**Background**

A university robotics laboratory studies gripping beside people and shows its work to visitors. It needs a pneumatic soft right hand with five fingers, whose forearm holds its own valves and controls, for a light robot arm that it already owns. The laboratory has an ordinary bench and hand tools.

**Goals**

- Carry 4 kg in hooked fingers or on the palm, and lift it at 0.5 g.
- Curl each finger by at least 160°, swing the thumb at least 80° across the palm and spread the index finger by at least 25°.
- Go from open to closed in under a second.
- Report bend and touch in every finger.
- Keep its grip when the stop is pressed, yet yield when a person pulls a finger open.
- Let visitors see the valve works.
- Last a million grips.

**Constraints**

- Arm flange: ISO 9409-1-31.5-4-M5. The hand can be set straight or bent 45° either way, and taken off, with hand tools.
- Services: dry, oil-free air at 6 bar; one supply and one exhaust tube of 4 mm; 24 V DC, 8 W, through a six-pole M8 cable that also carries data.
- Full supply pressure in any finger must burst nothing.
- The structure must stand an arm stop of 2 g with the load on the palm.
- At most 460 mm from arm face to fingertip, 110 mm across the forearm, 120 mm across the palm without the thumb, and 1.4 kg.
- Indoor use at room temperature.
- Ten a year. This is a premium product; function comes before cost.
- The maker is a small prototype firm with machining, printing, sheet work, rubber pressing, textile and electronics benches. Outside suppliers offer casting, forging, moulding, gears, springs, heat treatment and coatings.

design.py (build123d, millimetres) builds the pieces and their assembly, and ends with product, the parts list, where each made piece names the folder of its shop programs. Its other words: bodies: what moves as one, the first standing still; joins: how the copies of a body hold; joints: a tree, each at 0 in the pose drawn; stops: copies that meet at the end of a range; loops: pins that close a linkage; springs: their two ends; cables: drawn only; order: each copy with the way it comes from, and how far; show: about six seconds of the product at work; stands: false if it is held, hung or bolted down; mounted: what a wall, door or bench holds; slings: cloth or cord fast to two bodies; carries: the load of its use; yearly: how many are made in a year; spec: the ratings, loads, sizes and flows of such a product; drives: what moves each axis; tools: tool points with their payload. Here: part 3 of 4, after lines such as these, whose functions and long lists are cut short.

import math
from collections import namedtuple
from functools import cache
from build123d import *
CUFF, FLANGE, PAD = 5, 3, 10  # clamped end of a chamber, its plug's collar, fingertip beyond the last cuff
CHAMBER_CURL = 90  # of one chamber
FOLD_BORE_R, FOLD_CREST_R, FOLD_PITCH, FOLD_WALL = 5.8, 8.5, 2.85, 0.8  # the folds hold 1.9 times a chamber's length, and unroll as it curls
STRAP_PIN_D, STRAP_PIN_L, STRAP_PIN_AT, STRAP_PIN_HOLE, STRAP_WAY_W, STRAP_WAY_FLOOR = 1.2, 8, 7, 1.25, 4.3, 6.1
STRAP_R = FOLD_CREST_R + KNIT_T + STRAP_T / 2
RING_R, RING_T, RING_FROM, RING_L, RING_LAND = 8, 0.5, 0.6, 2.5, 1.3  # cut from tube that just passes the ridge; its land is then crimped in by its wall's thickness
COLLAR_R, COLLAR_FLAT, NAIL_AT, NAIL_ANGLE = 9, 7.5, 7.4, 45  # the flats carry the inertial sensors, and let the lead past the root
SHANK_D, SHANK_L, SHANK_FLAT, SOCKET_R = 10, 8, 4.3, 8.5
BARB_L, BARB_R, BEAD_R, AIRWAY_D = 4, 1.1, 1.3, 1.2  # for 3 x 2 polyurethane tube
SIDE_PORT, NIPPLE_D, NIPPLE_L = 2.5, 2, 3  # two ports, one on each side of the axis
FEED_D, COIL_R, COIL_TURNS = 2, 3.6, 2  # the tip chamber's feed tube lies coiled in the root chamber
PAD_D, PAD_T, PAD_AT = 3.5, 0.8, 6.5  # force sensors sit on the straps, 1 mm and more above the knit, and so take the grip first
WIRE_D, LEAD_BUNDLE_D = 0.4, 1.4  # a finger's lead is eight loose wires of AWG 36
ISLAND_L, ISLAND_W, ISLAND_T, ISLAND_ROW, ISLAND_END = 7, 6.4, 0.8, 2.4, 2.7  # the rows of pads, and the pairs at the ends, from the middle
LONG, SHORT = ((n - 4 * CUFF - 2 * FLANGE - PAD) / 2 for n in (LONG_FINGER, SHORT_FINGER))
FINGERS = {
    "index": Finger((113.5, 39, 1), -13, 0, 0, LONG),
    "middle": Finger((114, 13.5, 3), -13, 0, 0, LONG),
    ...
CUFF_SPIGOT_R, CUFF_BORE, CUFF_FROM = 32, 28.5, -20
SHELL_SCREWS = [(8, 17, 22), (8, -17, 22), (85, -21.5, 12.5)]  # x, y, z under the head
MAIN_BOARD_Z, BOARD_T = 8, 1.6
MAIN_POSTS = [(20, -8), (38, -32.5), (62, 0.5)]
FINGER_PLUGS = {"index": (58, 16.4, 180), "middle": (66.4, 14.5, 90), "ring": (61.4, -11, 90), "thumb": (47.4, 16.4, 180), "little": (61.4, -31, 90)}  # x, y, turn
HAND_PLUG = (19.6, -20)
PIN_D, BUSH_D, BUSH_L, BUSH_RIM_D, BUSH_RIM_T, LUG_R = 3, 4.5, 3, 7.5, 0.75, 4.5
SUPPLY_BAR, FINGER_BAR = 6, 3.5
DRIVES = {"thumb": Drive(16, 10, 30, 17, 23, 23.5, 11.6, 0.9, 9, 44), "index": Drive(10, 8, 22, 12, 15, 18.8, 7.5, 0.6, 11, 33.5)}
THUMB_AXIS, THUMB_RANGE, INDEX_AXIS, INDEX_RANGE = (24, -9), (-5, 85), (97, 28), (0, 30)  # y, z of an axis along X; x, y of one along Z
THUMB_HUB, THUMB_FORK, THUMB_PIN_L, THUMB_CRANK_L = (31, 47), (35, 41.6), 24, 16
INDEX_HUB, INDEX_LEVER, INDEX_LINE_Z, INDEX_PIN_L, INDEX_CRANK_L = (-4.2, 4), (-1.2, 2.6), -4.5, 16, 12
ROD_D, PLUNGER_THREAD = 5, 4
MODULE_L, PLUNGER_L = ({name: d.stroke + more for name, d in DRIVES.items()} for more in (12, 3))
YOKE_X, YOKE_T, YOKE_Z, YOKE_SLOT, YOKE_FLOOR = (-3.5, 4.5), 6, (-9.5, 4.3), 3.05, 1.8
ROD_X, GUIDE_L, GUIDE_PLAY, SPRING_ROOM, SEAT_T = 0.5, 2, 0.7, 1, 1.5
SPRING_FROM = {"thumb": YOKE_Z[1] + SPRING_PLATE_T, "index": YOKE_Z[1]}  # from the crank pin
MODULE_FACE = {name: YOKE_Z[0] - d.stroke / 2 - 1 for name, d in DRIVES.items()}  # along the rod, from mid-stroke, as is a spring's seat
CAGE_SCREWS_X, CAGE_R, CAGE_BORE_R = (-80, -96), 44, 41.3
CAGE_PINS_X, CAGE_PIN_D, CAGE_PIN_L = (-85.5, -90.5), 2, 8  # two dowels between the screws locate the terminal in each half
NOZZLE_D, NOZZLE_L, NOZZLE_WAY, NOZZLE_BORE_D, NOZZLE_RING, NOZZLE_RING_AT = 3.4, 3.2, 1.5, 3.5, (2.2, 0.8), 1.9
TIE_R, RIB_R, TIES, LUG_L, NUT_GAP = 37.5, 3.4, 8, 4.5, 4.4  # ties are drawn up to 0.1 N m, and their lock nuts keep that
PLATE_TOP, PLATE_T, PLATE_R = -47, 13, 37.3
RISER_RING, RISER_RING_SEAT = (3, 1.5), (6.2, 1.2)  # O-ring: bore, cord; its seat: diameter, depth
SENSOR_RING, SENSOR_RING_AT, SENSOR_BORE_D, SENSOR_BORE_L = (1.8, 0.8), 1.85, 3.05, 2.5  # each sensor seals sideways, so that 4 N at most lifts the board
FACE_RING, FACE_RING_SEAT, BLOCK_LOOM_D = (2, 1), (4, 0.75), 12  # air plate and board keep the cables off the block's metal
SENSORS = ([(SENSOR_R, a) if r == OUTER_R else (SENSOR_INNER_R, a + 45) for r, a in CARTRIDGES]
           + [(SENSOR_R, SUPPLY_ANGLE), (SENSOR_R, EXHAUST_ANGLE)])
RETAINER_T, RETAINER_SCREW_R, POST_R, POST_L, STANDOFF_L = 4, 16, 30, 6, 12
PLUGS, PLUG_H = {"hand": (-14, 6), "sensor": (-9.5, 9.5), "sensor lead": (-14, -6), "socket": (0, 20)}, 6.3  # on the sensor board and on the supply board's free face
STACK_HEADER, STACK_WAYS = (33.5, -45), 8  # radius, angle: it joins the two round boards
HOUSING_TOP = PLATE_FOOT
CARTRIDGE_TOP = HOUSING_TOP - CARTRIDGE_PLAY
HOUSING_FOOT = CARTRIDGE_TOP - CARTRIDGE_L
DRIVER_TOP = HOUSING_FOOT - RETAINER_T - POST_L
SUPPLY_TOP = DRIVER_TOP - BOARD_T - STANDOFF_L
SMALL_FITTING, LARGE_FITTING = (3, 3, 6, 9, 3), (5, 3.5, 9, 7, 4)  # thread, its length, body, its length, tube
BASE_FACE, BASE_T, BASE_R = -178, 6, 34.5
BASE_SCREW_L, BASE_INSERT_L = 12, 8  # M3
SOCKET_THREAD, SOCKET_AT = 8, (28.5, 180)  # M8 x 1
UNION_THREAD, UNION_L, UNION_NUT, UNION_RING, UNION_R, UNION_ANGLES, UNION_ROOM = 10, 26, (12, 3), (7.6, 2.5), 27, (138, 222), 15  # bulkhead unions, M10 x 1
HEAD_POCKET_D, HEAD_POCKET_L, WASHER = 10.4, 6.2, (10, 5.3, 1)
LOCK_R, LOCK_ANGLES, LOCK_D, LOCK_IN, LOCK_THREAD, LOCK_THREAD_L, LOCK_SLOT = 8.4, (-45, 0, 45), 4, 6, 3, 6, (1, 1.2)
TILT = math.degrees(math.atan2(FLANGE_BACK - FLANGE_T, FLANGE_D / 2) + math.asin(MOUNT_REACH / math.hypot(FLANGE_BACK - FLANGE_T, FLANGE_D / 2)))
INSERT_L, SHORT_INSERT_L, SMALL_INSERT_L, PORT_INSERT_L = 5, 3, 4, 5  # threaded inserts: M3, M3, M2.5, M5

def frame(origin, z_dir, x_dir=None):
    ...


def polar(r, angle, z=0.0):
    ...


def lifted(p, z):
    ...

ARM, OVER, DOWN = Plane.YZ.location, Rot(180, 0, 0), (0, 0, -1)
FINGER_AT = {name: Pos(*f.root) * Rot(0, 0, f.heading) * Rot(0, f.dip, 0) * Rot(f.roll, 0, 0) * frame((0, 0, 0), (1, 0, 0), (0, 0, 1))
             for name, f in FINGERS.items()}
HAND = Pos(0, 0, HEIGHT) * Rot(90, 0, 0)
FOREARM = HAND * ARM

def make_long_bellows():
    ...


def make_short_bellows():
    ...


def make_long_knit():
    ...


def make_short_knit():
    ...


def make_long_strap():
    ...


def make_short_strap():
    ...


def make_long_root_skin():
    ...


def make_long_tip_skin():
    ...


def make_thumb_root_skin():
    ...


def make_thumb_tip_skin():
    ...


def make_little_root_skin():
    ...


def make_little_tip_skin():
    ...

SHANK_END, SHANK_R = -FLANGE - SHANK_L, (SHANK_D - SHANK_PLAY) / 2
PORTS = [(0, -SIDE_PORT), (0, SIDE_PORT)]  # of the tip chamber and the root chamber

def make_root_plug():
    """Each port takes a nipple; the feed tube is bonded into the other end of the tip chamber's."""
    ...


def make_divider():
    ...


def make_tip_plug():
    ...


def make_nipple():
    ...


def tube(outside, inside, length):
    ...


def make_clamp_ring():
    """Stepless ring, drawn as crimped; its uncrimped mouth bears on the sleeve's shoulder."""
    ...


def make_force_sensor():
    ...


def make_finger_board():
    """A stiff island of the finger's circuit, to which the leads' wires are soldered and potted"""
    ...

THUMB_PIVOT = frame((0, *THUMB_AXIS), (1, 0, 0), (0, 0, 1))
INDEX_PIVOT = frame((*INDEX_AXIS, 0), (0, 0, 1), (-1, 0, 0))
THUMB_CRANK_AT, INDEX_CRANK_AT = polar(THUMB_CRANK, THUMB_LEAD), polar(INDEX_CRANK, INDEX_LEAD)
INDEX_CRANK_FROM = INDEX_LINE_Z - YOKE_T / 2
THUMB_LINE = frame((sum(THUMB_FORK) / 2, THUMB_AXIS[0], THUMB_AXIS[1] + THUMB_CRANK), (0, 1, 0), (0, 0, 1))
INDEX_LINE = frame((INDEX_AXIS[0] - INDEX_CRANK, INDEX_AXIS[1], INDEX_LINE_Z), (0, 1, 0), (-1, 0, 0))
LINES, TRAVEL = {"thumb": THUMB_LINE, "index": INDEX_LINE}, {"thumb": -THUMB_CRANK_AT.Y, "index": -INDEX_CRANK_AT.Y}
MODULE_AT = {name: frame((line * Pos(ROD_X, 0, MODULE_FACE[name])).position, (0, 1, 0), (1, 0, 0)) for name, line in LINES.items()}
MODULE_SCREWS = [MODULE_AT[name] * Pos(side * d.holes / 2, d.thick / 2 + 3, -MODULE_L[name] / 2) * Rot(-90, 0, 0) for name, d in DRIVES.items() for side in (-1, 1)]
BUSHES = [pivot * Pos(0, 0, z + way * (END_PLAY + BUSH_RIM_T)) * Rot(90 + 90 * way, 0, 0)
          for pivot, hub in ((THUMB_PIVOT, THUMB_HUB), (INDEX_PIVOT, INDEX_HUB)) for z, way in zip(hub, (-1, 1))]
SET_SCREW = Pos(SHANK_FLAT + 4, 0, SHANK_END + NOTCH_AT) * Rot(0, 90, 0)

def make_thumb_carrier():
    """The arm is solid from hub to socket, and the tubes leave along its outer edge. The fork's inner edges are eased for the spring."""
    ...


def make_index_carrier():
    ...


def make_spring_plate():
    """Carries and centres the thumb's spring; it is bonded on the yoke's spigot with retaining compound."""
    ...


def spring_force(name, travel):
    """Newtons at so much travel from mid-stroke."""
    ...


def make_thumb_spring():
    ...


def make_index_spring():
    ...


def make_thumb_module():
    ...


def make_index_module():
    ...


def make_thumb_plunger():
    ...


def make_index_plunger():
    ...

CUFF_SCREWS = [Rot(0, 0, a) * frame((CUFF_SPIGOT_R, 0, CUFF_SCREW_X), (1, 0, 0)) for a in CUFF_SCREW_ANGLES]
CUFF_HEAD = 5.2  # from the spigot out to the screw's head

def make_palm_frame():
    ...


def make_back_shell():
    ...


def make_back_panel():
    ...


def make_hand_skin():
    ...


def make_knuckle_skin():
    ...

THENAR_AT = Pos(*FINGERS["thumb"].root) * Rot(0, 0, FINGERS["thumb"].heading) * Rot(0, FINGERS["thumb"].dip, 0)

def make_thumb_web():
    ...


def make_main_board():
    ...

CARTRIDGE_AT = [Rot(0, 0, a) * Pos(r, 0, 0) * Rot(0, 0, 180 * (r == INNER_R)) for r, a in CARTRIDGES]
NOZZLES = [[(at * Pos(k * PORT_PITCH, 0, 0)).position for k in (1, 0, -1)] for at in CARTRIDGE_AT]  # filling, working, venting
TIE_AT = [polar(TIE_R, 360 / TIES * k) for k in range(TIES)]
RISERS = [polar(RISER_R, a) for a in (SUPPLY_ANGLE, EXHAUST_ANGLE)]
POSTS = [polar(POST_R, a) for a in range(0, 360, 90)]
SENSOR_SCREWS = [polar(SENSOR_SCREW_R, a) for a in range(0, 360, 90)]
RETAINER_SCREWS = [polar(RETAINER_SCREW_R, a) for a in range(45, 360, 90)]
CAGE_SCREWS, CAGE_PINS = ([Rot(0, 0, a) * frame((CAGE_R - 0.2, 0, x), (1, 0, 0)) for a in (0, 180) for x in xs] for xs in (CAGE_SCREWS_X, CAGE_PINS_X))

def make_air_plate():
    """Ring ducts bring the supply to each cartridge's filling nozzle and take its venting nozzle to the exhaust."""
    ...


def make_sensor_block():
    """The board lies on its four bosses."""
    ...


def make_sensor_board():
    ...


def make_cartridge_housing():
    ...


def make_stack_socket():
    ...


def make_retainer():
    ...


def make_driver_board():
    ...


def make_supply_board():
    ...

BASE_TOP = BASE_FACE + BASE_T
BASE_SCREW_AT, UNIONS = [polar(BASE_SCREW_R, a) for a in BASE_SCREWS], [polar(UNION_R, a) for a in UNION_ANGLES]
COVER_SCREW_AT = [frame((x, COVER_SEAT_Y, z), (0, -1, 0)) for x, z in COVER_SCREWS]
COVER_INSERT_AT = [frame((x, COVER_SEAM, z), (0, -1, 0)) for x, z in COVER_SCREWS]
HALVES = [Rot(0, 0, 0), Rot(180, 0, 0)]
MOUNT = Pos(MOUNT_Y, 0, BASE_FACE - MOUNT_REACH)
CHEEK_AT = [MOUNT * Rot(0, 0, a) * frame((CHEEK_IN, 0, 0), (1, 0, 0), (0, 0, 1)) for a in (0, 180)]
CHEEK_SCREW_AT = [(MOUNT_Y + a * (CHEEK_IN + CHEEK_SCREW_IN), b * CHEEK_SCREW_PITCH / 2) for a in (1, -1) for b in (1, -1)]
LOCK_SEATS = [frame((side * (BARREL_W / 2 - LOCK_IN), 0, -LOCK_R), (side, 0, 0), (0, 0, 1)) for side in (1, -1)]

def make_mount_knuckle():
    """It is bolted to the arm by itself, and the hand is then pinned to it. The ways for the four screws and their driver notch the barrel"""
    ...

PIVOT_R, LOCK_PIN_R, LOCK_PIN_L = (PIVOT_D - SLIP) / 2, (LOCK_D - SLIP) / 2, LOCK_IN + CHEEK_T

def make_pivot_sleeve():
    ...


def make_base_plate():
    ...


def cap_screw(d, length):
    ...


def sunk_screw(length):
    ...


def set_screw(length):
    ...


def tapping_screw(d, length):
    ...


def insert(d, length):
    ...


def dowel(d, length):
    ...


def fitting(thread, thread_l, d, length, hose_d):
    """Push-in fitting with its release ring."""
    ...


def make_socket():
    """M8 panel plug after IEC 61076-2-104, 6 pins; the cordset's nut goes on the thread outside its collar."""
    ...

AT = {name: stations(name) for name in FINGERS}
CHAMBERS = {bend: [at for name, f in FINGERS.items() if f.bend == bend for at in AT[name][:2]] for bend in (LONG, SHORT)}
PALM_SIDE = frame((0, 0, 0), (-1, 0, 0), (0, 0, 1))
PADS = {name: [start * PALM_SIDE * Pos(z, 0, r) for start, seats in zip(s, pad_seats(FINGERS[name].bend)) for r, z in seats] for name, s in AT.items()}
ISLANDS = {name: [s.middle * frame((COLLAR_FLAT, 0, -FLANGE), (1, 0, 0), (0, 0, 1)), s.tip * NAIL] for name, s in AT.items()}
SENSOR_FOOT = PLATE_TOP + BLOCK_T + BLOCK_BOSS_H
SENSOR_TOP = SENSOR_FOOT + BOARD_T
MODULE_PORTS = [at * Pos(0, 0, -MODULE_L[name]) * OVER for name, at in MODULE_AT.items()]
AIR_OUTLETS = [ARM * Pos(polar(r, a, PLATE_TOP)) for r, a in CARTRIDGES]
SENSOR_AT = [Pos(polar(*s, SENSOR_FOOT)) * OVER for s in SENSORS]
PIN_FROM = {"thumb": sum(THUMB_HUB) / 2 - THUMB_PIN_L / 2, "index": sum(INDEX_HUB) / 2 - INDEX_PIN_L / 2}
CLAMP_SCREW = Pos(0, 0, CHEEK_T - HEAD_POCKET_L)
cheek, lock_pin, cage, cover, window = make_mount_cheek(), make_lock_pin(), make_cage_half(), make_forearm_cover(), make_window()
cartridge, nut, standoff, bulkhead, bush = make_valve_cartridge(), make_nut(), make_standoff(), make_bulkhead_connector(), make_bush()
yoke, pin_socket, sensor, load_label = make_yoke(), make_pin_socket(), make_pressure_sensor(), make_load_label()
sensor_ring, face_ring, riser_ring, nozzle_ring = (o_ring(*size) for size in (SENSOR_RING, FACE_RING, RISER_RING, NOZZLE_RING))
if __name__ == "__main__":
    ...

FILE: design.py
    root_plug, nipple, divider, tip_plug, ring = make_root_plug(), make_nipple(), make_divider(), make_tip_plug(), make_clamp_ring()
    force_sensor, finger_board, washer, strap_pin = make_force_sensor(), make_finger_board(), tube(*WASHER), dowel(STRAP_PIN_D, STRAP_PIN_L)
    long_bellows, long_knit, long_strap = make_long_bellows(), make_long_knit(), make_long_strap()
    short_bellows, short_knit, short_strap = make_short_bellows(), make_short_knit(), make_short_strap()
    root_skin, tip_skin = make_long_root_skin(), make_long_tip_skin()
    small_fitting, large_fitting = fitting(*SMALL_FITTING), fitting(*LARGE_FITTING)
    clamp_screw, cheek_screw, cover_screw, sensor_screw, stack_screw = (cap_screw(*size) for size in ((5, 12), (4, 12), (2.5, 16), (2.5, 10), (2.5, 6)))
    tie_screw, foot_screw, retainer_screw = (cap_screw(3, length) for length in (25, 16, 8))
    long_sunk, short_sunk, grub = sunk_screw(10), sunk_screw(8), set_screw(4)
    board_screw, cage_pin = tapping_screw(2.2, 6.5), dowel(CAGE_PIN_D, CAGE_PIN_L)
    large_insert, short_insert, small_insert, port_insert = insert(3, INSERT_L), insert(3, SHORT_INSERT_L), insert(2.5, SMALL_INSERT_L), insert(5, PORT_INSERT_L)
    base_screw, base_insert = sunk_screw(BASE_SCREW_L), insert(3, BASE_INSERT_L)
    base_places = [FOREARM * frame(lifted(p, BASE_FACE), DOWN) for p in BASE_SCREW_AT]

    assembly = Compound(children=[
        FOREARM * MOUNT * make_mount_knuckle(),  # Mount knuckle-1
        FOREARM * MOUNT * Rot(0, 90, 0) * make_pivot_sleeve(),  # Pivot sleeve-1
        *[FOREARM * MOUNT * at * lock_pin for at in LOCK_SEATS],  # Lock pin
        *[FOREARM * at * cheek for at in CHEEK_AT],  # Mount cheek
        *[FOREARM * at * CLAMP_SCREW * washer for at in CHEEK_AT],  # Clamp washer
        *[FOREARM * at * CLAMP_SCREW * Pos(0, 0, WASHER[2]) * clamp_screw for at in CHEEK_AT],  # Clamp screw
        FOREARM * make_base_plate(),  # Base plate-1
        *[FOREARM * Pos(*p, BASE_TOP) * cheek_screw for p in CHEEK_SCREW_AT],  # Cheek screw
        *[FOREARM * Pos(lifted(p, BASE_FACE)) * bulkhead for p in UNIONS],  # Bulkhead connector
        FOREARM * frame(polar(*SOCKET_AT, BASE_FACE), DOWN) * make_socket(),  # Socket-1
        *[HAND * half * cage for half in HALVES],  # Cage half
        *[HAND * half * window for half in HALVES],  # Window
        *[HAND * half * cover for half in HALVES],  # Forearm cover
        *[HAND * half * load_label for half in HALVES],  # Load label
        *[HAND * half * at * cover_screw for half in HALVES for at in COVER_SCREW_AT],  # Cover screw
        *[HAND * half * at * small_insert for half in HALVES for at in COVER_INSERT_AT],  # Cover insert
        *[at * base_screw for at in base_places],  # Base screw
        *[at * Pos(0, 0, -BASE_T) * base_insert for at in base_places],  # Base insert
        *[FOREARM * at * short_sunk for at in CAGE_SCREWS],  # Cage screw
        *[FOREARM * at * Pos(0, 0, -CAGE_PIN_L) * cage_pin for at in CAGE_PINS],  # Cage pin
        *[FOREARM * at * Pos(0, 0, CAGE_BORE_R - CAGE_R) * large_insert for at in CAGE_SCREWS],  # Housing insert
        *[FOREARM * at * Pos(0, 0, CUFF_HEAD) * long_sunk for at in CUFF_SCREWS],  # Cuff screw
        *[FOREARM * at * Pos(0, 0, -0.2) * large_insert for at in CUFF_SCREWS],  # Cuff insert
        FOREARM * make_cartridge_housing(),  # Cartridge housing-1
        *[FOREARM * at * Pos(0, 0, CARTRIDGE_TOP) * cartridge for at in CARTRIDGE_AT],  # Valve cartridge
        *[FOREARM * Pos(lifted(p, CARTRIDGE_TOP + NOZZLE_RING_AT)) * nozzle_ring for nozzles in NOZZLES for p in nozzles],  # Nozzle ring
        *[FOREARM * Pos(lifted(p, HOUSING_TOP - RISER_RING_SEAT[1] / 2)) * riser_ring for p in RISERS],  # Riser ring
        FOREARM * make_air_plate(),  # Air plate-1
        *[FOREARM * Pos(lifted(p, PLATE_TOP)) * tie_screw for p in TIE_AT],  # Tie screw
        *[FOREARM * Rot(0, 0, 360 / TIES * k) * Pos(TIE_R, 0, HOUSING_TOP - LUG_L) * OVER * nut for k in range(TIES)],  # Tie nut
        *[FOREARM * frame(lifted(p, HOUSING_FOOT - RETAINER_T), DOWN) * foot_screw for p in TIE_AT],  # Foot screw
        *[FOREARM * Rot(0, 0, 360 / TIES * k) * Pos(TIE_R, 0, HOUSING_FOOT + LUG_L) * nut for k in range(TIES)],  # Foot nut
        *[FOREARM * at * sensor for at in SENSOR_AT],  # Pressure sensor
        *[FOREARM * at * Pos(0, 0, SENSOR_RING_AT) * sensor_ring for at in SENSOR_AT],  # Sensor ring
        *[FOREARM * Pos(lifted(p, PLATE_TOP)) * small_insert for p in SENSOR_SCREWS],  # Sensor insert
        *[FOREARM * Pos(polar(*s, PLATE_TOP + FACE_RING_SEAT[1] / 2)) * face_ring for s in SENSORS],  # Face ring
        FOREARM * Pos(0, 0, PLATE_TOP) * make_sensor_block(),  # Sensor block-1
        FOREARM * Pos(0, 0, SENSOR_FOOT) * make_sensor_board(),  # Sensor board-1
        *[FOREARM * Pos(lifted(p, SENSOR_TOP)) * sensor_screw for p in SENSOR_SCREWS],  # Sensor screw
        *[HAND * at * short_insert for at in AIR_OUTLETS],  # Outlet insert
        *[FOREARM * frame(lifted(p, HOUSING_FOOT), DOWN) * port_insert for p in RISERS],  # Port insert
        *[HAND * at * small_fitting for at in AIR_OUTLETS + MODULE_PORTS],  # Push-in fitting
        *[FOREARM * frame(lifted(p, HOUSING_FOOT), DOWN) * large_fitting for p in RISERS],  # Main fitting
        FOREARM * make_retainer(),  # Retainer-1
        *[FOREARM * frame(lifted(p, HOUSING_FOOT - RETAINER_T), DOWN) * retainer_screw for p in RETAINER_SCREWS],  # Retainer screw
        *[FOREARM * frame(lifted(p, HOUSING_FOOT), DOWN) * large_insert for p in RETAINER_SCREWS],  # Retainer insert
        *[FOREARM * frame(lifted(p, DRIVER_TOP), DOWN) * small_insert for p in POSTS],  # Post insert
        FOREARM * Pos(0, 0, DRIVER_TOP) * OVER * make_driver_board(),  # Driver board-1
        *[FOREARM * at * Pos(0, 0, DRIVER_TOP) * pin_socket for at in CARTRIDGE_AT],  # Pin socket
        *[FOREARM * frame(lifted(p, DRIVER_TOP - BOARD_T), DOWN) * standoff for p in POSTS],  # Standoff
        FOREARM * Pos(0, 0, SUPPLY_TOP) * OVER * make_supply_board(),  # Supply board-1
        FOREARM * Pos(0, 0, SUPPLY_TOP) * OVER * Rot(0, 0, STACK_HEADER[1]) * Pos(STACK_HEADER[0], 0, 0) * OVER * make_stack_socket(),  # Stack socket-1
        *[FOREARM * frame(lifted(p, SUPPLY_TOP - BOARD_T), DOWN) * stack_screw for p in POSTS],  # Stack screw
        HAND * make_palm_frame(),  # Palm frame-1
        HAND * make_back_shell(),  # Back shell-1
        *[HAND * Pos(*p) * board_screw for p in SHELL_SCREWS],  # Shell screw
        HAND * make_back_panel(),  # Back panel-1
        HAND * Pos(0, 0, MAIN_BOARD_Z) * make_main_board(),  # Main board-1
        *[HAND * Pos(*p, MAIN_BOARD_Z + BOARD_T) * board_screw for p in MAIN_POSTS],  # Board screw
        HAND * make_hand_skin(),  # Hand skin-1
        HAND * make_knuckle_skin(),  # Knuckle skin-1
        HAND * THENAR_AT * make_thumb_web(),  # Thumb web-1
        *[HAND * at * bush for at in BUSHES],  # Bush
        HAND * make_thumb_carrier(),  # Thumb carrier-1
        HAND * make_index_carrier(),  # Index carrier-1
        HAND * THUMB_PIVOT * Pos(0, 0, PIN_FROM["thumb"]) * dowel(PIN_D, THUMB_PIN_L),  # Thumb pin-1
        HAND * INDEX_PIVOT * Pos(0, 0, PIN_FROM["index"]) * dowel(PIN_D, INDEX_PIN_L),  # Index pin-1
        HAND * THUMB_PIVOT * Pos(lifted(THUMB_CRANK_AT, THUMB_HUB[0])) * dowel(PIN_D, THUMB_CRANK_L),  # Thumb crank pin-1
        HAND * INDEX_PIVOT * Pos(lifted(INDEX_CRANK_AT, INDEX_CRANK_FROM)) * dowel(PIN_D, INDEX_CRANK_L),  # Index crank pin-1
        HAND * MODULE_AT["thumb"] * make_thumb_module(),  # Thumb module-1
        HAND * MODULE_AT["index"] * make_index_module(),  # Index module-1
        HAND * THUMB_LINE * Pos(ROD_X, 0, TRAVEL["thumb"] + YOKE_Z[0]) * make_thumb_plunger(),  # Thumb plunger-1
        HAND * INDEX_LINE * Pos(ROD_X, 0, TRAVEL["index"] + YOKE_Z[0]) * make_index_plunger(),  # Index plunger-1
        *[HAND * line * Pos(0, 0, TRAVEL[name]) * yoke for name, line in LINES.items()],  # Yoke
        *[HAND * at * short_sunk for at in MODULE_SCREWS],  # Module screw
        HAND * THUMB_LINE * Pos(ROD_X, 0, TRAVEL["thumb"] + YOKE_Z[1]) * make_spring_plate(),  # Spring plate-1
        HAND * THUMB_LINE * Pos(ROD_X, 0, TRAVEL["thumb"] + SPRING_FROM["thumb"]) * make_thumb_spring(),  # Thumb spring-1
        HAND * INDEX_LINE * Pos(ROD_X, 0, TRAVEL["index"] + SPRING_FROM["index"]) * make_index_spring(),  # Index spring-1
        *[HAND * s.root * root_plug for s in AT.values()],  # Root plug
        *[HAND * s.root * Pos(*p, SHANK_END) * nipple for s in AT.values() for p in PORTS],  # Nipple
        *[HAND * s.root * SET_SCREW * short_insert for s in AT.values()],  # Socket insert
        *[HAND * s.root * SET_SCREW * grub for s in AT.values()],  # Set screw
        *[HAND * s.middle * divider for s in AT.values()],  # Divider
        *[HAND * s.tip * tip_plug for s in AT.values()],  # Tip plug
        *[HAND * at * ring for s in AT.values() for at in s.rings],  # Clamp ring
        *[HAND * at * Pos(0, 0, -STRAP_PIN_L / 2) * strap_pin for s in AT.values() for at in s.pins],  # Strap pin
        *[HAND * at * force_sensor for places in PADS.values() for at in places],  # Force sensor
        *[HAND * at * finger_board for places in ISLANDS.values() for at in places],  # Finger board
        *[HAND * at * long_bellows for at in CHAMBERS[LONG]],  # Long bellows
        *[HAND * at * long_knit for at in CHAMBERS[LONG]],  # Long knit
        *[HAND * at * PALM_SIDE * long_strap for at in CHAMBERS[LONG]],  # Long strap
        *[HAND * AT[name].root * root_skin for name in ("index", "middle", "ring")],  # Long root skin
        *[HAND * AT[name].middle * tip_skin for name in ("index", "middle", "ring")],  # Long tip skin
        HAND * AT["thumb"].root * make_thumb_root_skin(),  # Thumb root skin-1
        HAND * AT["thumb"].middle * make_thumb_tip_skin(),  # Thumb tip skin-1
        *[HAND * at * short_bellows for at in CHAMBERS[SHORT]],  # Short bellows
        *[HAND * at * short_knit for at in CHAMBERS[SHORT]],  # Short knit
        *[HAND * at * PALM_SIDE * short_strap for at in CHAMBERS[SHORT]],  # Short strap
        HAND * AT["little"].root * make_little_root_skin(),  # Little root skin-1
        HAND * AT["little"].middle * make_little_tip_skin(),  # Little tip skin-1
    ])


# ================================================================ the product
def spot(at, x=0.0, y=0.0, z=0.0):
    """A point of a frame in the hand, in the product's coordinates."""
    return [round(v, 3) for v in (HAND * at * Pos(x, y, z)).position]


def way(at, x=0.0, y=0.0, z=1.0):
    return [round(v, 6) + 0.0 for v in (HAND * at * Pos(x, y, z)).position - (HAND * at).position]


def copies(piece, count, first=1):
    return [f"{piece}-{k}" for k in range(first, first + count)]


def put(names, at=None, direction=(0, 0, 1), travel=30):
    step = {"put": [names] if isinstance(names, str) else names}
    return step if at is None else {**step, "from": way(at, *direction), "travel": travel}


def each(piece, places, travel=30, first=1):
    return [put(name, at, travel=travel) for name, at in zip(copies(piece, len(places), first), places)]


def cable(d, finish, points, first, last):
    """points: (body, point in the hand); first, last: its direction at the ends."""
    spots = [Vector(spot(Pos(p))) for _, p in points]
    inner = [((c - b).normalized() + (b - a).normalized()).normalized() for a, b, c in zip(spots, spots[1:], spots[2:])]
    ways = [Vector(way(Pos(), *first)).normalized(), *inner, Vector(way(Pos(), *last)).normalized()]
    return {"d": d, "finish": finish, "through": [[body, list(p), [round(v, 4) for v in w]] for (body, _), p, w in zip(points, spots, ways)]}


def place(at, x=0.0, y=0.0, z=0.0):
    return (at * Pos(x, y, z)).position


def made(material, finish, **more):
    return {"material": material, "finish": finish, **more}


PALM, WHITE, FLEX = Pos(), "white plastic", "#c0281e plastic"
ALU = made("aluminium 6061-T6", "aluminium")
NYLON, CLEAR_RESIN, SILICONE = made("PA12", WHITE), made("resin", "clear"), made("silicone", WHITE)
RUBBER, KNIT, SPRING = made("rubber EPDM", "white rubber"), made("fabric", "white fabric"), made("spring steel", "blackened steel")
MADE = {
    "Mount knuckle": ALU, "Mount cheek": ALU, "Base plate": ALU, "Pivot sleeve": made("stainless steel 303", "stainless steel"),
    "Lock pin": made("alloy steel 42CrMo4", "blackened steel"), "Sensor block": made("aluminium 6061-T6", "black anodised aluminium"),
    "Cage half": made("PA12", WHITE, inside="black paint"),
    "Forearm cover": made("PA12", "white paint", inside="black paint"), "Window": made("acrylic", "clear"),
    "Cartridge housing": CLEAR_RESIN, "Air plate": CLEAR_RESIN, "Retainer": CLEAR_RESIN,
    "Main board": made("FR4", WHITE), **{f"{name} board": made("FR4", "black plastic") for name in ("Sensor", "Driver", "Supply", "Finger")},
    "Palm frame": NYLON, "Back shell": NYLON, "Thumb carrier": NYLON, "Index carrier": NYLON, "Back panel": CLEAR_RESIN,
    "Yoke": made("brass C360", "brass"), "Nipple": made("brass C360", "brass"), "Spring plate": made("brass C360", "brass"), "Thumb spring": SPRING, "Index spring": SPRING,
    "Root plug": ALU, "Divider": ALU, "Tip plug": ALU, "Clamp ring": made("stainless steel 304", "stainless steel", set=True),
    **{f"{size} {layer}": kind for size in ("Long", "Short") for layer, kind in (("bellows", RUBBER), ("knit", KNIT), ("strap", KNIT))},
    **{f"{size} {end} skin": SILICONE for size in ("Long", "Thumb", "Little") for end in ("root", "tip")},
    "Hand skin": SILICONE, "Knuckle skin": SILICONE, "Thumb web": SILICONE,
}


def thread(male, d, lead, a, b):
    return {"male": male, "d": d, "pitch": lead, "from": list(a), "to": list(b)}


def unit(name, material, finish, grams, *threads):
    return {"bought": name, "material": material, "finish": finish, "grams": grams, "threads": list(threads)}


ORIGIN = (0, 0, 0)
STANDARD = {
    "Clamp screw": "ISO4762 M5x12", "Clamp washer": "ISO7089 M5", "Strap pin": f"ISO2338 {STRAP_PIN_D}x{STRAP_PIN_L}", "Face ring": "ORING 2x1",
    "Cheek screw": "ISO4762 M4x12", "Tie screw": "ISO4762 M3x25", "Tie nut": "ISO10511 M3", "Retainer screw": "ISO4762 M3x8",
    "Foot screw": "ISO4762 M3x16", "Foot nut": "ISO10511 M3", "Nozzle ring": "ORING 2.2x0.8",
    "Thumb pin": f"ISO2338 {PIN_D}x{THUMB_PIN_L}", "Index pin": f"ISO2338 {PIN_D}x{INDEX_PIN_L}", "Cage pin": f"ISO2338 {CAGE_PIN_D}x{CAGE_PIN_L}",
    "Thumb crank pin": f"ISO2338 {PIN_D}x{THUMB_CRANK_L}", "Index crank pin": f"ISO2338 {PIN_D}x{INDEX_CRANK_L}",
    "Cover screw": "ISO4762 M2.5x16", "Stack screw": "ISO4762 M2.5x6", "Sensor screw": "ISO4762 M2.5x10", "Set screw": "ISO4026 M3x4",
    "Base screw": f"ISO10642 M3x{BASE_SCREW_L}", "Cuff screw": "ISO10642 M3x10", "Cage screw": "ISO10642 M3x8", "Module screw": "ISO10642 M3x8",
    "Shell screw": "TAPPING 2.2x6.5", "Board screw": "TAPPING 2.2x6.5", "Sensor ring": "ORING 1.8x0.8", "Riser ring": "ORING 3x1.5",
    "Base insert": f"INSERT M3x{BASE_INSERT_L}", "Housing insert": "INSERT M3x5", "Cuff insert": "INSERT M3x5", "Retainer insert": "INSERT M3x5",
    "Outlet insert": "INSERT M3x3", "Socket insert": "INSERT M3x3", "Port insert": "INSERT M5x5",
    "Cover insert": "INSERT M2.5x4", "Post insert": "INSERT M2.5x4", "Sensor insert": "INSERT M2.5x4",
}
UNITS = {
    "Valve cartridge": unit("proportional piezo valve cartridge, 2 x 2/2, 6 bar, 200 V", "PC", "black plastic", 11),
    "Pressure sensor": unit("pressure sensor MS5837-30BA, 3.3 V, 30 bar", "stainless steel 304", "stainless steel", 0.05),
    "Pin socket": unit("precision socket strip, 3 contacts at 2.54 mm, 250 V 1 A", "PBT-GF30", "black plastic", 0.2),
    "Stack socket": unit("socket strip, 8 contacts at 2.54 mm, 250 V 3 A", "PBT-GF30", "black plastic", 0.6),
    "Push-in fitting": unit("push-in fitting M3 with sealing ring, for 3 mm tube", "brass C360", "nickel", 1.2, thread(True, 3, 0.5, ORIGIN, (0, 0, -SMALL_FITTING[1]))),
    "Main fitting": unit("push-in fitting M5 with sealing ring, for 4 mm tube", "brass C360", "nickel", 3, thread(True, 5, 0.8, ORIGIN, (0, 0, -LARGE_FITTING[1]))),
    "Bulkhead connector": unit("push-in bulkhead union M10x1 with lock nut, for 4 mm tube", "brass C360", "nickel", 10, thread(True, UNION_THREAD, 1, (0, 0, BASE_T), ORIGIN)),
    "Socket": unit("M8 panel socket with outside coupling thread, 6 poles, 30 V 2 A", "brass C360", "nickel", 5, thread(True, 8, 1, ORIGIN, (0, 0, -8))),
    "Standoff": unit("hexagon spacer M2.5 x 12, male and female", "brass C360", "nickel", 1.5, thread(True, 2.5, 0.45, ORIGIN, (0, 0, -5.5)),
                     thread(False, 2.5, 0.45, (0, 0, STANDOFF_L), (0, 0, STANDOFF_L - 6))),
    "Bush": unit("flanged polymer plain bearing 3 x 4.5 x 3", "acetal (POM)", "dark grey plastic", 0.1),
    "Force sensor": unit("film force sensor 3.5 mm, 20 N, with pad", "PC", "#d9a35b plastic", 0.02),
    "Load label": unit("printed self-adhesive label 24 x 37 mm: hooked load beside people 1 kg at most", "PC", "#f2c200 plastic", 0.2),
}
for name, d in DRIVES.items():
    cylinder, back = f"flat single-acting pneumatic cylinder, piston as bore {d.bore}, stroke {d.stroke}, {SUPPLY_BAR} bar", -MODULE_L[name]
    feet = [thread(False, 3, 0.5, (x, d.thick / 2, back / 2), (x, -d.thick / 2, back / 2)) for x in (-d.holes / 2, d.holes / 2)]
    grams = round(d.width * d.thick * MODULE_L[name] / 480)
    UNITS[f"{name.title()} module"] = unit(cylinder, "aluminium 6061-T6", "aluminium", grams, thread(False, 3, 0.5, (0, 0, back), (0, 0, back + 4)), *feet)
    UNITS[f"{name.title()} plunger"] = unit(cylinder, "stainless steel 303", "stainless steel", 2, thread(True, 3, 0.5, ORIGIN, (0, 0, PLUNGER_THREAD)))
pieces = {**{name: {"folder": name.lower().replace(" ", "_"), **kind} for name, kind in MADE.items()},
          **{name: {"bought": size} for name, size in STANDARD.items()}, **UNITS}
# What is screwed into the stainless sleeve or the nickel-plated spacers is A2-70; the clamp screws get PTFE paste against galling.
for name in ("Clamp screw", "Clamp washer", "Stack screw"):
    pieces[name].update(material="stainless steel 304", finish="stainless steel")

bodies = {
    "mount": ["Mount knuckle-1"],
    "forearm": [name for piece, count in {
        "Pivot sleeve": 1, "Clamp washer": 2, "Clamp screw": 2, "Foot screw": 8, "Foot nut": 8, "Pin socket": 12, "Stack socket": 1, "Cage pin": 4,
        "Mount cheek": 2, "Base plate": 1, "Cheek screw": 4, "Bulkhead connector": 2, "Socket": 1, "Cage half": 2, "Window": 2, "Forearm cover": 2,
        "Load label": 2, "Cover screw": 4, "Cover insert": 4, "Base screw": 4, "Base insert": 4, "Cage screw": 4, "Housing insert": 4, "Cuff screw": 4, "Cuff insert": 4,
        "Cartridge housing": 1, "Valve cartridge": 12, "Nozzle ring": 36, "Riser ring": 2, "Air plate": 1, "Tie screw": 8, "Tie nut": 8,
        "Sensor block": 1, "Face ring": 14, "Sensor board": 1, "Pressure sensor": 14, "Sensor ring": 14, "Sensor insert": 4, "Retainer insert": 4,
        "Outlet insert": 12, "Port insert": 2, "Sensor screw": 4, "Push-in fitting": 14, "Main fitting": 2, "Retainer": 1, "Retainer screw": 4, "Post insert": 4, "Driver board": 1, "Standoff": 4,
        "Supply board": 1, "Stack screw": 4, "Palm frame": 1, "Back shell": 1, "Shell screw": 3, "Back panel": 1, "Main board": 1, "Board screw": 3,
        "Hand skin": 1, "Knuckle skin": 1, "Thumb web": 1, "Bush": 4, "Thumb module": 1, "Index module": 1, "Module screw": 4,
    }.items() for name in copies(piece, count)],
}
# Hand and load ask 13 N m of the tilt at rest, and 39 in a stop of 2 g. That is 2.3 kN on each lock pin, 185 MPa in shear, without any friction.
# The clamp screws, at 4 kN, take up the knuckle's play. To set the tilt, they are slackened and the pins are taken out.
LOCK_TURNS = 360 * (LOCK_PIN_L + LOCK_THREAD_L) / 0.5
joints = [{"name": "mount tilt", "type": "hinge", "on": "mount", "moves": "forearm", "at": spot(ARM * MOUNT), "axis": way(PALM, 0, 1, 0),
           "range": [-round(TILT, 1), round(TILT, 1)], "holds_by": ["Lock pin-1", "Mount cheek-1"], "after": {f"lock {k}": LOCK_TURNS for k in (1, 2)}}]
for k, at in enumerate(LOCK_SEATS, 1):
    bodies[f"lock {k}"] = [f"Lock pin-{k}"]
    joints.append({"name": f"lock {k}", "type": "screw", "on": "mount", "moves": f"lock {k}", "at": spot(ARM * MOUNT * at), "axis": way(ARM * MOUNT * at),
                   "pitch": 0.5, "range": [0, LOCK_TURNS], "comes_out": True})
joins = [["Back panel-1", "Back shell-1", "glue"], ["Knuckle skin-1", "Hand skin-1", "glue"], ["Thumb web-1", "Hand skin-1", "glue"],
         ["Hand skin-1", "Palm frame-1", "press"]]  # the glove is stretched over the shells, and peels off them
joins += [[name, "Palm frame-1", "press"] for name in copies("Bush", 4)]  # drawn in by a screw through its bore; its rim lies between lug and carrier, so that it can't leave

joins += [[name, "Cartridge housing-1", "glue"] for name in copies("Housing insert", 4) + copies("Port insert", 2) + copies("Retainer insert", 4) + copies("Cage pin", 4)]
joins += [[name, "Retainer-1", "glue"] for name in copies("Post insert", 4)] + [[name, "Air plate-1", "glue"] for name in copies("Outlet insert", 12) + copies("Sensor insert", 4)]
# inserts in nylon are knurled, and melted in
joins += [[name, "Palm frame-1", "press"] for name in copies("Cuff insert", 4)]
joins += [[f"Base insert-{k + 1}", f"Cage half-{1 if p.X > 0 else 2}", "press"] for k, p in enumerate(BASE_SCREW_AT)]
joins += [[f"Cover insert-{k + 1}", f"Cage half-{k // 2 + 1}", "press"] for k in range(4)]
joins += [[f"Load label-{k}", f"Forearm cover-{k}", "glue"] for k in (1, 2)]
joins += [[name, "Driver board-1", "solder"] for name in copies("Pin socket", 12)] + [[name, "Sensor board-1", "solder"] for name in copies("Pressure sensor", 14)]
joins.append(["Stack socket-1", "Supply board-1", "solder"])
drives, loops, springs, flows, cables, finger_groups, finger_skins = [], [], [], [], [], [], []
slings = [["Knuckle skin-1", "forearm", "index carrier"], ["Thumb web-1", "forearm", "thumb carrier"]]

# Swivels: air pushes the thumb into opposition and the index finger against its neighbour; the springs bring them back with 0.06 and 0.08 N m at least.
# In full opposition the thumb has 0.36 N m left after its web's pull; its own root chamber asks 0.32 of that.
GLOVE_PULL = {"thumb": 0.09, "index": 0.02}  # N m, at the far end of the swing
for k, (name, pivot, crank, span, turn) in enumerate((("thumb", THUMB_PIVOT, THUMB_CRANK_AT, THUMB_RANGE, -1), ("index", INDEX_PIVOT, INDEX_CRANK_AT, INDEX_RANGE, 1)), 1):
    title, line, middle = name.title(), LINES[name], sum(THUMB_FORK) / 2 if name == "thumb" else INDEX_LINE_Z
    bodies[f"{name} carrier"] = [f"{title} carrier-1", f"{title} pin-1", f"{title} crank pin-1"]
    bodies[f"{name} plunger"] = [f"{title} plunger-1", f"Yoke-{k}", f"{title} spring-1"]  # the yoke's thread is locked with compound
    # nine tenths of the piston's push less the spring: at the stroke's end, where the lever is shortest, and at its middle
    push = 0.9 * SUPPLY_BAR / 10 * math.pi * DRIVES[name].bore ** 2 / 4
    rated, peak = ((push - spring_force(name, s)) * math.sqrt(crank.length ** 2 - s ** 2) / 1000 for s in (DRIVES[name].stroke / 2, 0))
    joints += [{"name": f"{name} swivel", "type": "hinge", "on": "forearm", "moves": f"{name} carrier", "at": spot(pivot, z=middle), "axis": way(pivot, z=turn), "range": list(span)},
               {"name": f"{name} stroke", "type": "slide", "on": "forearm", "moves": f"{name} plunger", "at": spot(line, ROD_X, 0, MODULE_FACE[name]), "axis": way(line)}]
    loops.append({"between": [f"{name} plunger", f"{name} carrier"], "type": "slot", "at": spot(pivot, crank.X, crank.Y, middle), "axis": way(pivot), "along": way(line, 1, 0, 0)})
    springs.append({"copy": f"{title} spring-1", "from": [f"{name} plunger", spot(line, ROD_X, 0, TRAVEL[name] + SPRING_FROM[name])], "to": ["forearm", spot(line, ROD_X, 0, DRIVES[name].seat)]})
    drives.append({"joint": f"{name} swivel", "by": [f"{title} module-1", f"{title} plunger-1"], "rated": round(rated - GLOVE_PULL[name], 2), "peak": round(peak - GLOVE_PULL[name] / 2, 2), "speed": 120})
    joins += [[f"{title} {pin}-1", f"{title} carrier-1", "press"] for pin in ("pin", "crank pin")]
bodies["thumb plunger"].append("Spring plate-1")
joins.append(["Spring plate-1", "Yoke-1", "glue"])

# A chamber's torque: its pressure on the folds' mean diameter, at the strap's distance, which the saddles keep from end to end. That is its peak, while it is straight. Its rating is
# what is left at full curl, after bellows (0.03 N m, short 0.05), skin of 30 Shore 00 (0.03, short 0.045, the thumb's 0.11) and elastane (0.04, short 0.055), which straighten it when vented.
CHAMBER_TORQUE = FINGER_BAR / 10 * math.pi * ((FOLD_BORE_R + FOLD_CREST_R) / 2) ** 2 * STRAP_R / 1000
OWN_STIFFNESS = {"Long": 0.1, "Little": 0.15, "Thumb": 0.18}

# Air: 6 bar comes in at one bulkhead connector and leaves at the other. Each cartridge fills and vents one of twelve tubes; the fingers' loops hold them to 3.5 bar.
#   Should a loop fail, sleeve, strap and pins bear the whole 6 bar: 96 N. The filter, regulator and dump valve belong to the arm's supply.
#   The air is dry and unlubricated (ISO 8573-1 class 6:4:2), as piezo valves and EPDM ask. Bellows go onto their plugs dry, and O-rings get silicone paste only.
# Rails: 24 V, 0.5 A from the socket, fused on the supply board; from it 5 V, 1 A for logic, and 200 V, 3 mA for the benders.
#   The stop loop on the socket feeds the 200 V converter: opened, it leaves all valves shut and the grip held; 10 N at a fingertip bends that finger open.
#   24 benders: six quad amplifiers on the driver board, into whose sockets the cartridges are plugged. Stack header, 250 V: 5 V, 3.3 V, the two-wire bus, 200 V.
#   14 pressure sensors: the sensor board's multiplexer, 3.3 V from the driver board, through the stack header and the sensor cable.
#   10 inertial and 15 force sensors: five leads of eight wires, each in a JST SUR plug on the main board, 3.3 V, 20 mA. Hand cable: 5 V, the two-wire bus of drivers and pressure sensors, CAN.
TUBE_WAYS = {  # finger: the channels of its tip and its root chamber, their way through the palm, and how far they run straight into its socket
    "index": ((1, 0), [(-2, 17, 9), (24, 30, 8.5), (40, 34, 8), (55, 38, 5.8), (66, 45, 4.5), (76, 45.5, 3.5)], 3),
    "middle": ((8, 9), [(-2, 8, 7), (26, 16, 5.5), (60, 15.5, 5.5), (80, 14.5, 5)], 6),
    "ring": ((2, 10), [(-2, -15, 10), (24, -21, 5), (52, -18, 4.5), (66, -8, 4.5), (78, -3.5, 4.2), (88.5, -3.3, 3.5)], 0),
    "thumb": ((6, 7), [(-2, 14, -16), (12, 19, -19)], 22),
    "little": ((5, 11), [(-2, -12, -15), (18, -19, -10.5), (37, -24.6, -5.5), (48, -26.4, -4.5), (60, -27.5, -2), (72, -27.5, -0.5)], 6),
}
# The thumb's lead turns on its swivel's axis, and so keeps its span; the index finger's lies in a bow that gives the 5 mm its swing takes.
LEAD_WAYS = {"index": [(60, 27, 10.8), (68, 38, 10), (78, 43, 9), (85, 37, 9), (92, 36.5, 8.5)], "middle": [(78, 14.5, 11.3), (90, 14, 12.3)], "ring": [(74, -10.5, 11), (88, -9.5, 11.6)],
             "thumb": [(48, 24, 9.5), (51, 24.5, 4.5), (52.3, 24, -3), (56, *THUMB_AXIS)], "little": [(76, -30.5, 10.3), (84, -31, 9.8)]}
THUMB_LEAD_WAY = [(59, 29, -9.5), (57, 37.5, -12.5), (52.5, 45, -18.5)]  # along the carrier's arm

for i, (name, finger) in enumerate(FINGERS.items()):
    bend, at = finger.bend, AT[name]
    size, glove = ("Short", "Little") if bend == SHORT else ("Long", "Thumb" if name == "thumb" else "Long")
    plugs, rings, pins = [f"{p}-{i + 1}" for p in ("Root plug", "Divider", "Tip plug")], copies("Clamp ring", 4, 4 * i + 1), copies("Strap pin", 4, 4 * i + 1)
    pads, islands, nipples = copies("Force sensor", 3, 3 * i + 1), copies("Finger board", 2, 2 * i + 1), copies("Nipple", 2, 2 * i + 1)
    skins = [f"{glove} {end} skin-{i + 1 if glove == 'Long' else 1}" for end in ("root", "tip")]
    links = [f"{name} carrier" if name in LINES else "forearm", f"{name} root", f"{name} tip"]
    bodies[links[0]] += [plugs[0], *nipples, f"Socket insert-{i + 1}", f"Set screw-{i + 1}", rings[0], pins[0]]
    joins.append([f"Socket insert-{i + 1}", f"{name.title()} carrier-1" if name in LINES else "Palm frame-1", "press"])
    bodies[links[1]], bodies[links[2]] = [plugs[1], *rings[1:3], *pins[1:3], pads[0], islands[0]], [plugs[2], rings[3], pins[3], *pads[1:], islands[1]]
    joins += [*([nipple, plugs[0], "glue"] for nipple in nipples), *([a, b, "glue"] for a, b in zip(islands, plugs[1:]))]
    joins += [[skins[0], "Thumb web-1" if name == "thumb" else "Knuckle skin-1", "glue"], [*skins, "glue"]]
    joins += [[pin, plugs[(k + 1) // 2], "glue"] for k, pin in enumerate(pins)]
    steps, straps = [put(plugs[0]), put(nipples, at.root, DOWN, 10), put(rings[0], at.root)], []
    # the strap keeps its length, and a chamber bends about it all along; its axis stands on the strap, at the middle of the bend
    for j, start in enumerate(at[:2]):
        bellows, knit, webbing = (f"{size} {layer}-{2 * i * (bend == LONG) + j + 1}" for layer in ("bellows", "knit", "strap"))
        bodies[links[j + 1]] += [bellows, knit, webbing, skins[j]]
        joins += [[pad, webbing, "glue"] for pad in (pads[:1], pads[1:])[j]]
        joints.append({"name": links[j + 1], "type": "hinge", "on": links[j], "moves": links[j + 1], "at": spot(start, -STRAP_R, 0, CUFF + bend / 2), "axis": way(start, 0, -1, 0),
                       "range": [0, CHAMBER_CURL], "flexes": bellows})
        drives.append({"joint": links[j + 1], "by": [plugs[j], bellows], "rated": round(CHAMBER_TORQUE - OWN_STIFFNESS[glove], 2), "peak": round(CHAMBER_TORQUE, 2), "speed": 180})
        slings += [[piece, links[j], links[j + 1]] for piece in (knit, webbing, skins[j])]
        # the rings crimp the knit onto the cuffs, and the cuffs onto their plugs
        joins += [[bellows, plugs[j], "press"], [bellows, plugs[j + 1], "press"], [knit, bellows, "crimp"], [webbing, knit, "sew"], *([ring, knit, "crimp"] for ring in rings[2 * j:2 * j + 2])]
        mouth = spot(start, *PORTS[1], SHANK_END + NIPPLE_L + 2) if j == 0 else spot(start, z=-FLANGE)
        flows.append({"of": "air", "bar": FINGER_BAR, "in": mouth, "out": spot(start, z=CUFF + bend / 2), "bore": 1})
        # the open rings go onto the plugs first, and the cuffs are stretched over the ridges into them; once all is crimped, the straps are pinned and sewn on
        steps += [put(bellows, start), put(knit, start, travel=50),
                  {"group": f"{links[j + 1]} end", "steps": [put(plugs[j + 1]), put(rings[2 * j + 1], start, DOWN), *([put(rings[2], start)] if j == 0 else [])]}, put(f"@{links[j + 1]} end", start)]
        straps.append(put(webbing, start * PALM_SIDE, travel=10))
    steps += [*straps, put(pins, at.pins[0], travel=15)]
    steps += [put(piece, where, travel=5) for piece, where in zip(pads + islands, PADS[name] + ISLANDS[name])]
    finger_groups.append({"group": f"{name} finger", "steps": steps})
    finger_skins += [put(skin, at.root, travel=100) for skin in skins]

    channels, through, straight = TUBE_WAYS[name]
    ahead, across = Plane(at.root).z_dir, Plane(at.root).y_dir
    for k, (channel, port) in enumerate(zip(channels, PORTS)):
        outlet = place(AIR_OUTLETS[channel], z=SMALL_FITTING[3])
        points = [outlet, Vector(CUFF_FROM, 0.86 * outlet.Y, 0.86 * outlet.Z), *(Vector(p) + across * 3.1 * k for p in through)]
        ends = [(links[0], place(at.root, *port, SHANK_END - BARB_L - back)) for back in [straight] * bool(straight) + [0]]
        cables.append(cable(3, "black plastic", [*(("forearm", p) for p in points), *ends], (1, 0, 0), ahead))
    # The tip chamber's feed is polyurethane, 2 x 1.2, heat-set as a coil that gives 20 mm where a full curl takes 12. It is bonded 4 deep into root plug
    # and divider, for which it is drawn out beyond the bellows' end.
    count = 4 * COIL_TURNS
    coil = [(links[2 * k > count], place(at.root, *polar(COIL_R, 90 * k - 90, CUFF + 3 + (bend - 7) * k / count))) for k in range(count + 1)]
    cables.append(cable(FEED_D, "clear", [(links[0], place(at.root, *PORTS[0], CUFF)), *coil, (links[1], place(at.root, z=CUFF + bend))], ahead, ahead))

    def wrap(j, ring, angles, side):
        return [(links[j], place(at.rings[ring], *polar(RING_R + WIRE_D / 2, a * (-1) ** ring, (RING_L + side) / 2))) for a in angles]

    def beside(j, y):
        waves = [(y + (-1) ** k * 0.4, CUFF + bend * k / 7) for k in range(8)]
        return [(links[j + (s > CUFF + bend / 2)], place(at[j], -math.sqrt((COLLAR_R + WIRE_D / 2) ** 2 - v ** 2), v, s)) for v, s in waves]

    def on_island(k, x, y):
        return [(links[k + 1], place(ISLANDS[name][k], x, y, ISLAND_T + WIRE_D / 2))]

    def over_tip(y):
        return [(links[2], place(at.tip, math.sqrt((COLLAR_R + WIRE_D / 2) ** 2 - y ** 2), y, 0.5))]

    def tail_of(k, j):
        return [(links[j], place(PADS[name][k], 0, PAD_D / 2, WIRE_D / 2))]

    x, y, turn = FINGER_PLUGS[name]
    out, row, end = polar(1, turn - 90), ISLAND_ROW, ISLAND_END
    fan = (links[0], place(at.root, COLLAR_FLAT + LEAD_BUNDLE_D / 2, 0, -0.5))
    bundle = [("forearm", p) for p in (Vector(x, y, MAIN_BOARD_Z + BOARD_T + 1) + out * 2.2, *LEAD_WAYS[name])] + [(links[0], p) for p in THUMB_LEAD_WAY * (name == "thumb")]
    cables.append(cable(LEAD_BUNDLE_D, FLEX, [*bundle, *((links[0], place(at.root, SOCKET_R + 0.8, y, s)) for y, s in ((1.5, SHANK_END), (0, -FLANGE))), fan], out, ahead))
    for side in (-0.7, 0.7):
        lengths = [[fan, *wrap(0, 0, (40, 85, 130), side), *beside(0, 3.4 - side), *wrap(1, 1, (130, 85, 45), side), *on_island(0, 2 * side, -row)],
                   [*on_island(0, 2 * side, row), *wrap(1, 2, (-45, -85, -130), side), *beside(1, side - 3.4), *wrap(2, 3, (-130, -85, -45), side), *over_tip(-4), *on_island(1, 2 * side, -row)]]
        tails = [[*tail_of(0, 1), *wrap(1, 1, (160, 120, 80, 40), side / 2), *on_island(0, -end, side / 2)],
                 [*tail_of(1, 2), *beside(1, 3 + side / 3)[3::-1], *wrap(1, 2, (130, 85, 40), 1.5 * side), *on_island(0, end, side / 2)],
                 [*tail_of(2, 2), *wrap(2, 3, (160, 120, 80, 40), side / 2), *over_tip(4.5 + side / 2), *on_island(1, 0, row + side / 2), *on_island(1, -end, side / 2)]]
        cables += [cable(d, FLEX, run, Vector(run[1][1]) - run[0][1], run[-1][1] - run[-2][1]) for d, runs in ((WIRE_D, lengths), (0.2, tails)) for run in runs]


def fixed(d, finish, points, first, last):
    return cable(d, finish, [("forearm", p) for p in points], first, last)


for channel, port, through in ((3, MODULE_PORTS[0], [(-2, -24, 4), (26, -32, -1.5)]), (4, MODULE_PORTS[1], [(-2, -22, -9), (10, -26.5, -11), (42, -26.5, -12), (60, -27, -6.5), (73, -25, -4.7)])):
    outlet = place(AIR_OUTLETS[channel], z=SMALL_FITTING[3])
    cables.append(fixed(3, "black plastic", [outlet, (CUFF_FROM, 0.86 * outlet.Y, 0.86 * outlet.Z), *through, place(port, z=SMALL_FITTING[3])], (1, 0, 0), (0, 1, 0)))
for union, p, colour in zip(UNIONS, RISERS, ("#c0281e plastic", "black plastic")):
    cables.append(fixed(4, colour, [(BASE_FACE + UNION_L - UNION_RING[1], union.X, union.Y), (HOUSING_FOOT - LARGE_FITTING[3], p.X, p.Y)], (1, 0, 0), (1, 0, 0)))


def plug(name, x, out=0.0, share=1.0):
    """Over a plug of a board that faces the base, or so far on the way from the arm's axis to it."""
    return x - PLUG_H - out, share * PLUGS[name][0], -share * PLUGS[name][1]


def u_turn(name, x):
    return [plug(name, x), plug(name, x, 5, 0.87), plug(name, x, 7, 0.55), plug(name, x, 5, 0.23), plug(name, x, 0, 0.1)]


# Every plug of the forearm but the sensor board's lies on the supply board's free face. Hand and sensor cable reach it down the terminal's bore,
# each as two twisted bundles: the supply with its return, and the bus.
supply_face, along_arm = SUPPLY_TOP - BOARD_T, range(int(SUPPLY_TOP), PLATE_TOP + 10, 10)
cables.append(fixed(3, "black rubber", [place(ARM, *polar(*SOCKET_AT, BASE_FACE + 12)), (-158, -22, -5), (-160, -12, -14), (-159, -3, -19), plug("socket", supply_face, 2)], (1, 0, 0), (1, 0, 0)))
sensor_way = [*u_turn("sensor lead", supply_face), *((x, -1.4, 1) for x in along_arm), (SENSOR_TOP + PLUG_H + 1, -1.4, 1), (SENSOR_TOP + PLUG_H + 7, -5.5, 4.8), (SENSOR_TOP + PLUG_H, *PLUGS["sensor"])]
hand_way = [*u_turn("hand", supply_face), *((x, -0.4, -1.4) for x in along_arm), (-22, 1, 0), (-8, -6, 8), (4, -17, 11), (HAND_PLUG[0] - 3, HAND_PLUG[1], MAIN_BOARD_Z + BOARD_T + 1.5)]
for d, run, last in ((1.2, sensor_way, (-1, 0, 0)), (1.5, hand_way, (1, 0, 0))):
    cables += [fixed(d, "black rubber", [Vector(p) + (0, side * d / 2, 0) for p in run], (-1, 0, 0), last) for side in (-1, 1)]

flows += [{"of": "air", "bar": SUPPLY_BAR, "in": spot(ARM, *lifted(RISERS[0], HOUSING_FOOT + 2)), "out": spot(ARM, *lifted(fill, HOUSING_TOP + NOZZLE_L)), "bore": 1.5}
          for fill, *_ in (NOZZLES[0], NOZZLES[-1])]

sensor_steps = [step for k in range(1, len(SENSORS) + 1)
                for step in ({"group": f"sensor {k}", "steps": [put(f"Pressure sensor-{k}"), put(f"Sensor ring-{k}", ARM, DOWN, 5)]}, put(f"@sensor {k}", ARM, travel=10))]
terminal = [
    put("Cartridge housing-1"), *each("Housing insert", [ARM * at for at in CAGE_SCREWS], 10), put(copies("Port insert", 2) + copies("Retainer insert", 4), ARM, DOWN),
    *each("Cage pin", [ARM * at for at in CAGE_PINS], 10), put(copies("Riser ring", 2), ARM),
    {"group": "air plate", "steps": [put("Air plate-1"), put(copies("Outlet insert", 12) + copies("Sensor insert", 4), ARM)]}, put("@air plate", ARM),
    *(put(f"{end} nut-{k + 1}", ARM, polar(1, 360 / TIES * k), 10) for end in ("Tie", "Foot") for k in range(TIES)), put(copies("Tie screw", TIES), ARM),
    *(step for k in range(1, 13) for step in ({"group": f"cartridge {k}", "steps": [put(f"Valve cartridge-{k}"), put(copies("Nozzle ring", 3, 3 * k - 2), ARM, travel=5)]},
                                              put(f"@cartridge {k}", ARM, DOWN, 80))),
    put(copies("Main fitting", 2), ARM, DOWN),
    {"group": "retainer", "steps": [put("Retainer-1"), put(copies("Post insert", 4), ARM, DOWN)]}, put("@retainer", ARM, DOWN), put(copies("Foot screw", TIES) + copies("Retainer screw", 4), ARM, DOWN),
    # the block is the sensors' soldering jig: the pasted board is laid on it, and reflowed with tin-bismuth at 165 C, which their O-rings bear
    {"group": "sensors", "steps": [put("Sensor block-1"), *sensor_steps, put("Sensor board-1", ARM), put(copies("Face ring", 14), ARM, DOWN)]}, put("@sensors", ARM),
    put(copies("Sensor screw", 4), ARM), put(copies("Push-in fitting", 12), ARM),
    {"group": "drivers", "steps": [put("Driver board-1"), put(copies("Pin socket", 12), ARM)]}, put("@drivers", ARM, DOWN),
    put(copies("Standoff", 4), ARM, DOWN), {"group": "supply", "steps": [put("Supply board-1"), put("Stack socket-1", ARM)]}, put("@supply", ARM, DOWN), put(copies("Stack screw", 4), ARM, DOWN),
]
socket_inserts = dict(zip(FINGERS, each("Socket insert", [at * SET_SCREW for at in FINGER_AT.values()], 8)))
palm = [put("Palm frame-1"), *each("Cuff insert", [ARM * at for at in CUFF_SCREWS], 10), *(socket_inserts[name] for name in FINGERS if name not in LINES)]
palm += [{"put": [name], "path": [way(at, z=BUSH_L + 0.3), way(PALM, z=40) if k < 2 else way(PALM, -15, 0, 0), way(PALM, z=40)]} for k, (name, at) in enumerate(zip(copies("Bush", 4), BUSHES))]
